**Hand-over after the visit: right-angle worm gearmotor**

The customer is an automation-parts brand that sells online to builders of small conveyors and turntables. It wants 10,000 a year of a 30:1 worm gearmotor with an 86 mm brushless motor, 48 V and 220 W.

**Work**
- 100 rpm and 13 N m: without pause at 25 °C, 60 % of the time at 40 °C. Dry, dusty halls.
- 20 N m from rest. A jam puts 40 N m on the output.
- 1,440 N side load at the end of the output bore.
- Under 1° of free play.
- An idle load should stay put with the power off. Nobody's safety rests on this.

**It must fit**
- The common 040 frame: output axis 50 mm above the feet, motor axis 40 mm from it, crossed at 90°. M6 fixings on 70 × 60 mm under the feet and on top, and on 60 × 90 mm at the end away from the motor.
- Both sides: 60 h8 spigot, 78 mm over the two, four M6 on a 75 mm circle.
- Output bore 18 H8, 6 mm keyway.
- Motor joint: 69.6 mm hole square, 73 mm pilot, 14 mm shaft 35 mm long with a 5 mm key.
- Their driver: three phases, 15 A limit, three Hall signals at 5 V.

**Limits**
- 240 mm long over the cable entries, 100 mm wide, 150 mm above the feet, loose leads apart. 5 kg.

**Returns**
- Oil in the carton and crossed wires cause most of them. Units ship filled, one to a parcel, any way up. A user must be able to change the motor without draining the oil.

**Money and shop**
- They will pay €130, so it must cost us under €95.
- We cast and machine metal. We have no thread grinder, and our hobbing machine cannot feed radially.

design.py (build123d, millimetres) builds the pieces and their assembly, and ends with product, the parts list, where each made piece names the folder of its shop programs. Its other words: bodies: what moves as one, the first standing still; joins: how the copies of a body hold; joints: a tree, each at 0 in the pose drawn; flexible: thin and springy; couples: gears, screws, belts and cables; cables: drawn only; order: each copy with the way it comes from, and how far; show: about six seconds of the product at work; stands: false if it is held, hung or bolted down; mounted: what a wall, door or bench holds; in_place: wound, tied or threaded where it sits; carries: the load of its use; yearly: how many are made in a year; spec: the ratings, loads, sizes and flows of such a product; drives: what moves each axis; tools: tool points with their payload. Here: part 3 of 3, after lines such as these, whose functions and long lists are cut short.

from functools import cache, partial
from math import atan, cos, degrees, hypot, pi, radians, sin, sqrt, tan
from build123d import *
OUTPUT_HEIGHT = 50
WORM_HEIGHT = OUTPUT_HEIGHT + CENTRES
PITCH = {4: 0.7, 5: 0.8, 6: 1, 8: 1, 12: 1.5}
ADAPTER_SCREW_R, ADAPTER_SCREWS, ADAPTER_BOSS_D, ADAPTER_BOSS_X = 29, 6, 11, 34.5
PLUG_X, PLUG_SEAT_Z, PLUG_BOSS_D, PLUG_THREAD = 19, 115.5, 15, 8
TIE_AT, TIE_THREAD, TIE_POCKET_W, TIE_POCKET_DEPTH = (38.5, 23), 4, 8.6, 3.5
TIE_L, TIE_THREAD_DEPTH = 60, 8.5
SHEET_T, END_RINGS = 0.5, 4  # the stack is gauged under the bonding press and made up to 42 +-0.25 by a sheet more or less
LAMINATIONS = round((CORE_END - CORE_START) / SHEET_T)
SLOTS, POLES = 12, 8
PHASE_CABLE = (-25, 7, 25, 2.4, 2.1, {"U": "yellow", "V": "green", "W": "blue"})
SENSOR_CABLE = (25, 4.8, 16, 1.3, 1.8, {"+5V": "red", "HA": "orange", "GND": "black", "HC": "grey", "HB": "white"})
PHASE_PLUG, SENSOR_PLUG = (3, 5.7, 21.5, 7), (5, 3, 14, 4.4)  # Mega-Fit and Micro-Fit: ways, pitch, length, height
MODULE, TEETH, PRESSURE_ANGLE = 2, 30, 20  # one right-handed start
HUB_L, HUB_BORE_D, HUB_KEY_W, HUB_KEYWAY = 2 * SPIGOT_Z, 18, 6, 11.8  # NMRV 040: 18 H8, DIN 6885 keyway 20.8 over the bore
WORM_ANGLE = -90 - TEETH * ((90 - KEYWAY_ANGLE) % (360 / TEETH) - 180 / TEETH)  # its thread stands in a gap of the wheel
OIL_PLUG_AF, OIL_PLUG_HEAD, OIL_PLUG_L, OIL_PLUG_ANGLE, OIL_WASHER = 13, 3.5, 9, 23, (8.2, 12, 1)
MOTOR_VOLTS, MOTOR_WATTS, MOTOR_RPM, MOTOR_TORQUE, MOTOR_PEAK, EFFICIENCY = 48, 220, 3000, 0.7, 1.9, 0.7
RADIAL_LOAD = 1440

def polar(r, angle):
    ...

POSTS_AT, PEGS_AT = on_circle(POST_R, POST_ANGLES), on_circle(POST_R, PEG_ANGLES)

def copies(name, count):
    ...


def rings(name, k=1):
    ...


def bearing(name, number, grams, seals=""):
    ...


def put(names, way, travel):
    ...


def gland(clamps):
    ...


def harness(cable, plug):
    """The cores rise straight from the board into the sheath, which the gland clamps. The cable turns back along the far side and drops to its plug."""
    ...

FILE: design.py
TO_MOTOR, TO_CAP, NEAR, FAR, UP, DOWN = [1, 0, 0], [-1, 0, 0], [0, -1, 0], [0, 1, 0], [0, 0, 1], [0, 0, -1]
SILVER, BLACK = "#c6c7cb paint", "#2f2e30 paint"
STACK = copies("End lamination", 2 * END_RINGS)[:END_RINGS] + copies("Stator lamination", LAMINATIONS) + copies("End lamination", 2 * END_RINGS)[END_RINGS:]
COILS, PINS, MAGNETS = copies("Stator coil", SLOTS), copies("Terminal pin", SLOTS), copies("Rotor magnet", POLES)

product = {
    "name": "Worm gearmotor, NMRV 040 at 30:1 on an 86 mm brushless motor",
    "yearly": 10000,
    "pieces": {
        "Case": {"folder": "case", "material": "aluminium A380", "finish": SILVER},
        "Side cover": {"folder": "side_cover", "material": "aluminium A380", "finish": "#d2d3d5 paint"},
        "Motor adapter": {"folder": "motor_adapter", "material": "aluminium A380", "finish": SILVER},
        "Worm shaft": {"folder": "worm_shaft", "material": "case-hardening steel 16MnCr5", "finish": "steel"},
        "Worm wheel": {"folder": "worm_wheel", "material": "phosphor bronze", "finish": "bronze"},
        "Hollow hub": {"folder": "hollow_hub", "material": "steel C45", "finish": "#77736f steel"},
        "Nameplate": {"folder": "nameplate", "material": "aluminium 1050-H14", "finish": "#a59f98 aluminium"},
        "Front shield": {"folder": "front_shield", "material": "aluminium A380", "finish": BLACK},
        "Rear shield": {"folder": "rear_shield", "material": "aluminium A380", "finish": BLACK},
        # the stack is painted outside after bonding, not sheet by sheet
        "Stator lamination": {"folder": "stator_lamination", "material": "electrical steel M400-50A", "finish": BLACK},
        "End lamination": {"folder": "end_lamination", "material": "electrical steel M400-50A", "finish": BLACK},
        "Slot insulator": {"folder": "slot_insulator", "material": "PA6 V0", "finish": "#ece6d2 plastic"},
        "Hall board": {"folder": "hall_board", "material": "FR4", "finish": "green"},
        "Motor shaft": {"folder": "motor_shaft", "material": "steel C45", "finish": "steel"},
        "Rotor core": {"folder": "rotor_core", "material": "mild steel S235", "finish": "steel"},
        "Stator coil": {"bought": "enamelled copper winding wire 0.355, class F, 94 turns for a 48 V 220 W motor", "material": "copper", "finish": "copper", "grams": 8.7},
        "Terminal pin": {"bought": "solder pin 1 x 8.5 with a knurled foot, tinned", "material": "brass C260", "finish": "tin", "grams": 0.06},
        "Rotor magnet": {"bought": "NdFeB N35SH loaf magnet, 44 x 38 x 41, 36 deg, crown R12", "material": "neodymium", "finish": "nickel", "grams": 10.7},
        **bearing("Output", "6006", 116), **bearing("Input", "6005", 80), **bearing("End", "6203", 65),
        **bearing("Front", "6203", 65, "-2RS"), **bearing("Rear", "6201", 37, "-2RS"),
        "Output seal": {"bought": "shaft seal DIN 3760 AS 30 x 40 x 7, NBR", "material": "rubber NBR", "finish": "#3c3c3e rubber", "grams": 7},
        "Input seal": {"bought": "shaft seal DIN 3760 AS 25 x 35 x 7, FKM", "material": "rubber FKM", "finish": "#3c3c3e rubber", "grams": 6},
        "End cap": {"bought": "sealing cap 40 x 4, NBR on steel", "material": "rubber NBR", "finish": "#363538 rubber", "grams": 9},
        "Cover O-ring": {"bought": "ORING 63x2", "material": "rubber NBR"},
        "Adapter O-ring": {"bought": "ORING 44x1.5", "material": "rubber NBR"},
        # each shim is picked from 0.1 to 1 thick: the far one centres the wheel on the worm, the other two leave 0.05 to 0.1 of end float; drawn at 0.5 without float
        "Output shim": {"bought": "shim ring DIN 988 45 x 55 x 0.5", "material": "steel DC01", "finish": "steel", "grams": 3},
        "Worm shim": {"bought": "shim ring DIN 988 28 x 40 x 0.5", "material": "steel DC01", "finish": "steel", "grams": 2.5},
        "Circlip": {"bought": "circlip DIN 472 40 x 1.75", "material": "spring steel", "finish": "blackened steel", "grams": 5, "flexible": True},
        "Wave washer": {"bought": "wave spring washer 26 x 31.4 x 0.35, free height 2.2, for a 32 mm bearing", "material": "spring steel", "finish": "blackened steel", "grams": 0.7, "flexible": True},
        "Motor key": {"bought": "parallel key DIN 6885 A 5 x 5 x 25", "material": "steel C45", "finish": "steel", "grams": 4.7},
        "Oil plug": {"bought": "hexagon oil plug M8 x 1 with socket, yellow zinc", "material": "free-cutting steel 11SMnPb30", "finish": "#bfa560 zinc steel", "grams": 6.5,
                     "threads": [{"male": True, "d": PLUG_THREAD, "pitch": PITCH[PLUG_THREAD], "from": [0, 0, 0], "to": [0, 0, -OIL_PLUG_L]}]},
        "Plug washer": {"bought": "sealing washer DIN 7603 A 8 x 12 x 1, copper", "material": "copper", "finish": "copper", "grams": 0.5},
        # cover, adapter and tie screws go in with thread-locker, which is not listed as a join
        "Cover screw": {"bought": "ISO4762 M6x12", "finish": "#c9a56e zinc steel"},
        "Adapter screw": {"bought": "ISO4762 M6x16", "finish": "#c9a56e zinc steel"},
        "Motor screw": {"bought": "ISO4762 M5x14", "finish": "blackened steel"},
        "Spring washer": {"bought": "DIN137 M5", "finish": "blackened steel"},
        "Tie screw": {"bought": "motor through-bolt M4 x 60, pan head with cross recess", "material": "cold-heading steel C10C", "finish": "zinc steel", "grams": 6,
                      "threads": [{"male": True, "d": TIE_THREAD, "pitch": PITCH[TIE_THREAD], "from": [0, 0, 20 - TIE_L], "to": [0, 0, -TIE_L]}]},
        "Board screw": {"bought": "TAPPING 2.2x6.5", "finish": "zinc steel"},
        "Phase gland": gland("5 to 7"), "Sensor gland": gland("3 to 5"),
        "Phase plug": {"bought": "keyed plug Mega-Fit 1 x 3, pitch 5.7, 18 A a way on 1.5 mm2", "material": "PA6", "finish": "black plastic", "grams": 4},
        "Sensor plug": {"bought": "keyed plug Micro-Fit 1 x 5, pitch 3", "material": "PA6", "finish": "black plastic", "grams": 1},
    },
    "bodies": {
        "frame": ["Case-1"],
        "wheel": ["Hollow hub-1", "Worm wheel-1", *copies("Output bearing inner ring", 2)],
        "rotor": ["Worm shaft-1", "Motor shaft-1", "Motor key-1", "Rotor core-1", *MAGNETS, *(rings(name)[0] for name in ("Input", "End", "Front", "Rear"))],
    },
    "joins": [
        ["Worm wheel-1", "Hollow hub-1", "overmould"], ["Rotor core-1", "Motor shaft-1", "press"],
        *([ring, "Hollow hub-1", "press"] for ring in copies("Output bearing inner ring", 2)),
        *([rings(name)[0], "Worm shaft-1", "press"] for name in ("Input", "End")),
        *([rings(name)[0], "Motor shaft-1", "press"] for name in ("Front", "Rear")),
        ["Output seal-1", "Side cover-1", "press"], ["Output seal-2", "Case-1", "press"], ["Input seal-1", "Motor adapter-1", "press"], ["End cap-1", "Case-1", "press"],
        ["Circlip-1", "Case-1", "snap"], ["Nameplate-1", "Case-1", "glue"],
        *([one, other, "glue"] for one, other in zip(STACK, STACK[1:])),  # bonding varnish
        *([magnet, "Rotor core-1", "glue"] for magnet in MAGNETS),
        *([coil, insulator, "tie"] for coil in COILS for insulator in copies("Slot insulator", 2)),  # wound on, then varnished
        *([pin, "Slot insulator-2", "press"] for pin in PINS),
        *([coil, PINS[k - before], "solder"] for k, coil in enumerate(COILS) for before in (0, 1)),
        *([pin, "Hall board-1", "solder"] for pin in PINS),
    ],
    "joints": [
        {"name": "output", "type": "hinge", "on": "frame", "moves": "wheel", "at": [0, 0, OUTPUT_HEIGHT], "axis": NEAR},
        {"name": "motor", "type": "hinge", "on": "frame", "moves": "rotor", "at": [0, 0, WORM_HEIGHT], "axis": TO_MOTOR},
    ],
    "couples": [{"follows": "motor", "drive": "output", "ratio": TEETH, "between": ["Worm shaft-1", "Worm wheel-1"]}],
    # The ratings hold while it runs, without pause up to 25 C ambient and for 70 % of the time at 40 C. From rest the worm passes only 0.44, and breaks away 25 N m.
    "drives": [{"joint": "output", "by": ["Stator coil-1", "Rotor magnet-1"], "rated": round(MOTOR_TORQUE * TEETH * EFFICIENCY, 1), "peak": round(MOTOR_PEAK * TEETH * EFFICIENCY, 1),
                "speed": MOTOR_RPM / TEETH * 6}],
    # the payload is the rated radial load on the output, given as a mass
    "tools": [{"on": "Hollow hub-1", "at": [0, -HUB_L / 2, OUTPUT_HEIGHT], "payload_kg": round(RADIAL_LOAD / 9.81)}],
    # Supply: the driver is a unit of its own in the host machine, with the fuse and the stop button, which cuts the driver's 48 V.
    # 48 V rail: driver's three-phase bridge, 5.5 A running and limited to 15 A -> phase plug -> cable 3 x 1.5 mm2 (U, V, W) -> board's three rings -> terminal pins -> coils in delta.
    # 5 V rail: driver's sensor supply, 20 mA -> sensor plug, ways 1 and 3 -> cores +5V and GND of the cable 5 x 0.2 mm2 -> three Hall latches on the board.
    # Hall outputs: cores HA, HC, HB of that cable -> sensor plug, ways 2, 4 and 5 -> the driver's commutation inputs. There is no brake, encoder or fan.
    "cables": harness(PHASE_CABLE, PHASE_PLUG) + harness(SENSOR_CABLE, SENSOR_PLUG),
    "order": [
        {"put": ["Case-1"]},
        put("Output shim-2", NEAR, 70),
        {"group": "wheel set", "steps": [
            {"put": ["Hollow hub-1"]}, put("Worm wheel-1", NEAR, 50),  # cast on in the foundry: hub and rim arrive as one
            put(rings("Output", 1), NEAR, 30), put(rings("Output", 2), FAR, 30)]},
        put("@wheel set", NEAR, 85),
        {"put": ["Worm shaft-1"], "path": [[0, 0, 2.2 * MODULE], [110, 0, 0]]},
        put(rings("Input"), TO_MOTOR, 45), put(rings("End"), TO_CAP, 25),
        {"group": "cover", "steps": [{"put": ["Side cover-1"]}, put("Output shim-1", FAR, 20), put("Cover O-ring-1", FAR, 15)]},  # grease keeps the shim on the floor of its seat
        put("@cover", NEAR, 35), put(copies("Cover screw", 4), NEAR, 25), put("Output seal-1", NEAR, 15), put("Output seal-2", FAR, 15),
        {"group": "adapter", "steps": [{"put": ["Motor adapter-1"]}, put("Adapter O-ring-1", TO_CAP, 10)]},
        put("@adapter", TO_MOTOR, 35), put(copies("Adapter screw", ADAPTER_SCREWS), TO_MOTOR, 40), put("Input seal-1", TO_MOTOR, 30),
        put("Worm shim-1", TO_CAP, 15), put("Circlip-1", TO_CAP, 15), put("End cap-1", TO_CAP, 15),
        # 65 mL of synthetic ISO VG 320 oil go in before the plug: the air left over them rises by 0.3 bar at 90 C
        put("Plug washer-1", UP, 15), put("Oil plug-1", UP, 20), put("Nameplate-1", TO_CAP, 15),
        {"group": "rotor set", "steps": [
            {"put": ["Motor shaft-1"]}, put("Rotor core-1", TO_MOTOR, 60), put(MAGNETS, TO_MOTOR, 60), put(rings("Front"), TO_CAP, 55), put(rings("Rear"), TO_MOTOR, 15),
            put("Front shield-1", TO_CAP, 60)]},
        {"group": "terminals", "steps": [{"put": ["Slot insulator-2"]}, put(PINS, TO_MOTOR, 10)]},
        {"group": "tail", "steps": [{"put": ["Rear shield-1"]}, put(["Phase gland-1", "Sensor gland-1"], TO_MOTOR, 15), put("Wave washer-1", TO_CAP, 20)]},
        {"group": "motor", "steps": [
            {"put": STACK[:1]}, *(put(sheet, TO_MOTOR, 5) for sheet in STACK[1:]),  # gauged to height, then bonded
            put("Slot insulator-1", TO_CAP, 30), put("@terminals", TO_MOTOR, 30), *({"put": [coil], "in_place": "wound"} for coil in COILS),
            put("Hall board-1", TO_MOTOR, 15), put(copies("Board screw", len(POSTS_AT)), TO_MOTOR, 15),
            put("@tail", TO_MOTOR, 25),  # along the cables; then the glands are tightened
            put("@rotor set", TO_CAP, 75),  # a guided press holds the ground stub in a collet until both shields carry the rotor, so the magnets never touch the bore
            put(copies("Tie screw", 4), TO_CAP, 70), put("Motor key-1", [0, *polar(1, WORM_ANGLE)], 15)]},
        put("@motor", TO_MOTOR, 45), put(copies("Spring washer", 4), TO_MOTOR, 70), put(copies("Motor screw", 4), TO_MOTOR, 85),
        put(["Phase plug-1", "Sensor plug-1"], TO_CAP, 8),  # over the crimped terminals
    ],
    "show": [{"move": {"output": 360}, "seconds": 3.5, "steady": True}, {"move": {"output": 180}, "seconds": 1.5}, {"move": {"output": 270}, "seconds": 1}],
    "carries": [{"on": ["Hollow hub-1"], "newtons": RADIAL_LOAD}],
    "stands": False,  # it is bolted to its machine; loose on its feet, it tips toward the motor
    "mounted": ["Case-1"],
    "spec": {
        "grams": 4400,
        "volts": MOTOR_VOLTS, "watts": MOTOR_WATTS,
        "loads": [{"joint": "output", "newton_metres": 40}],  # what the reducer bears
    },
}
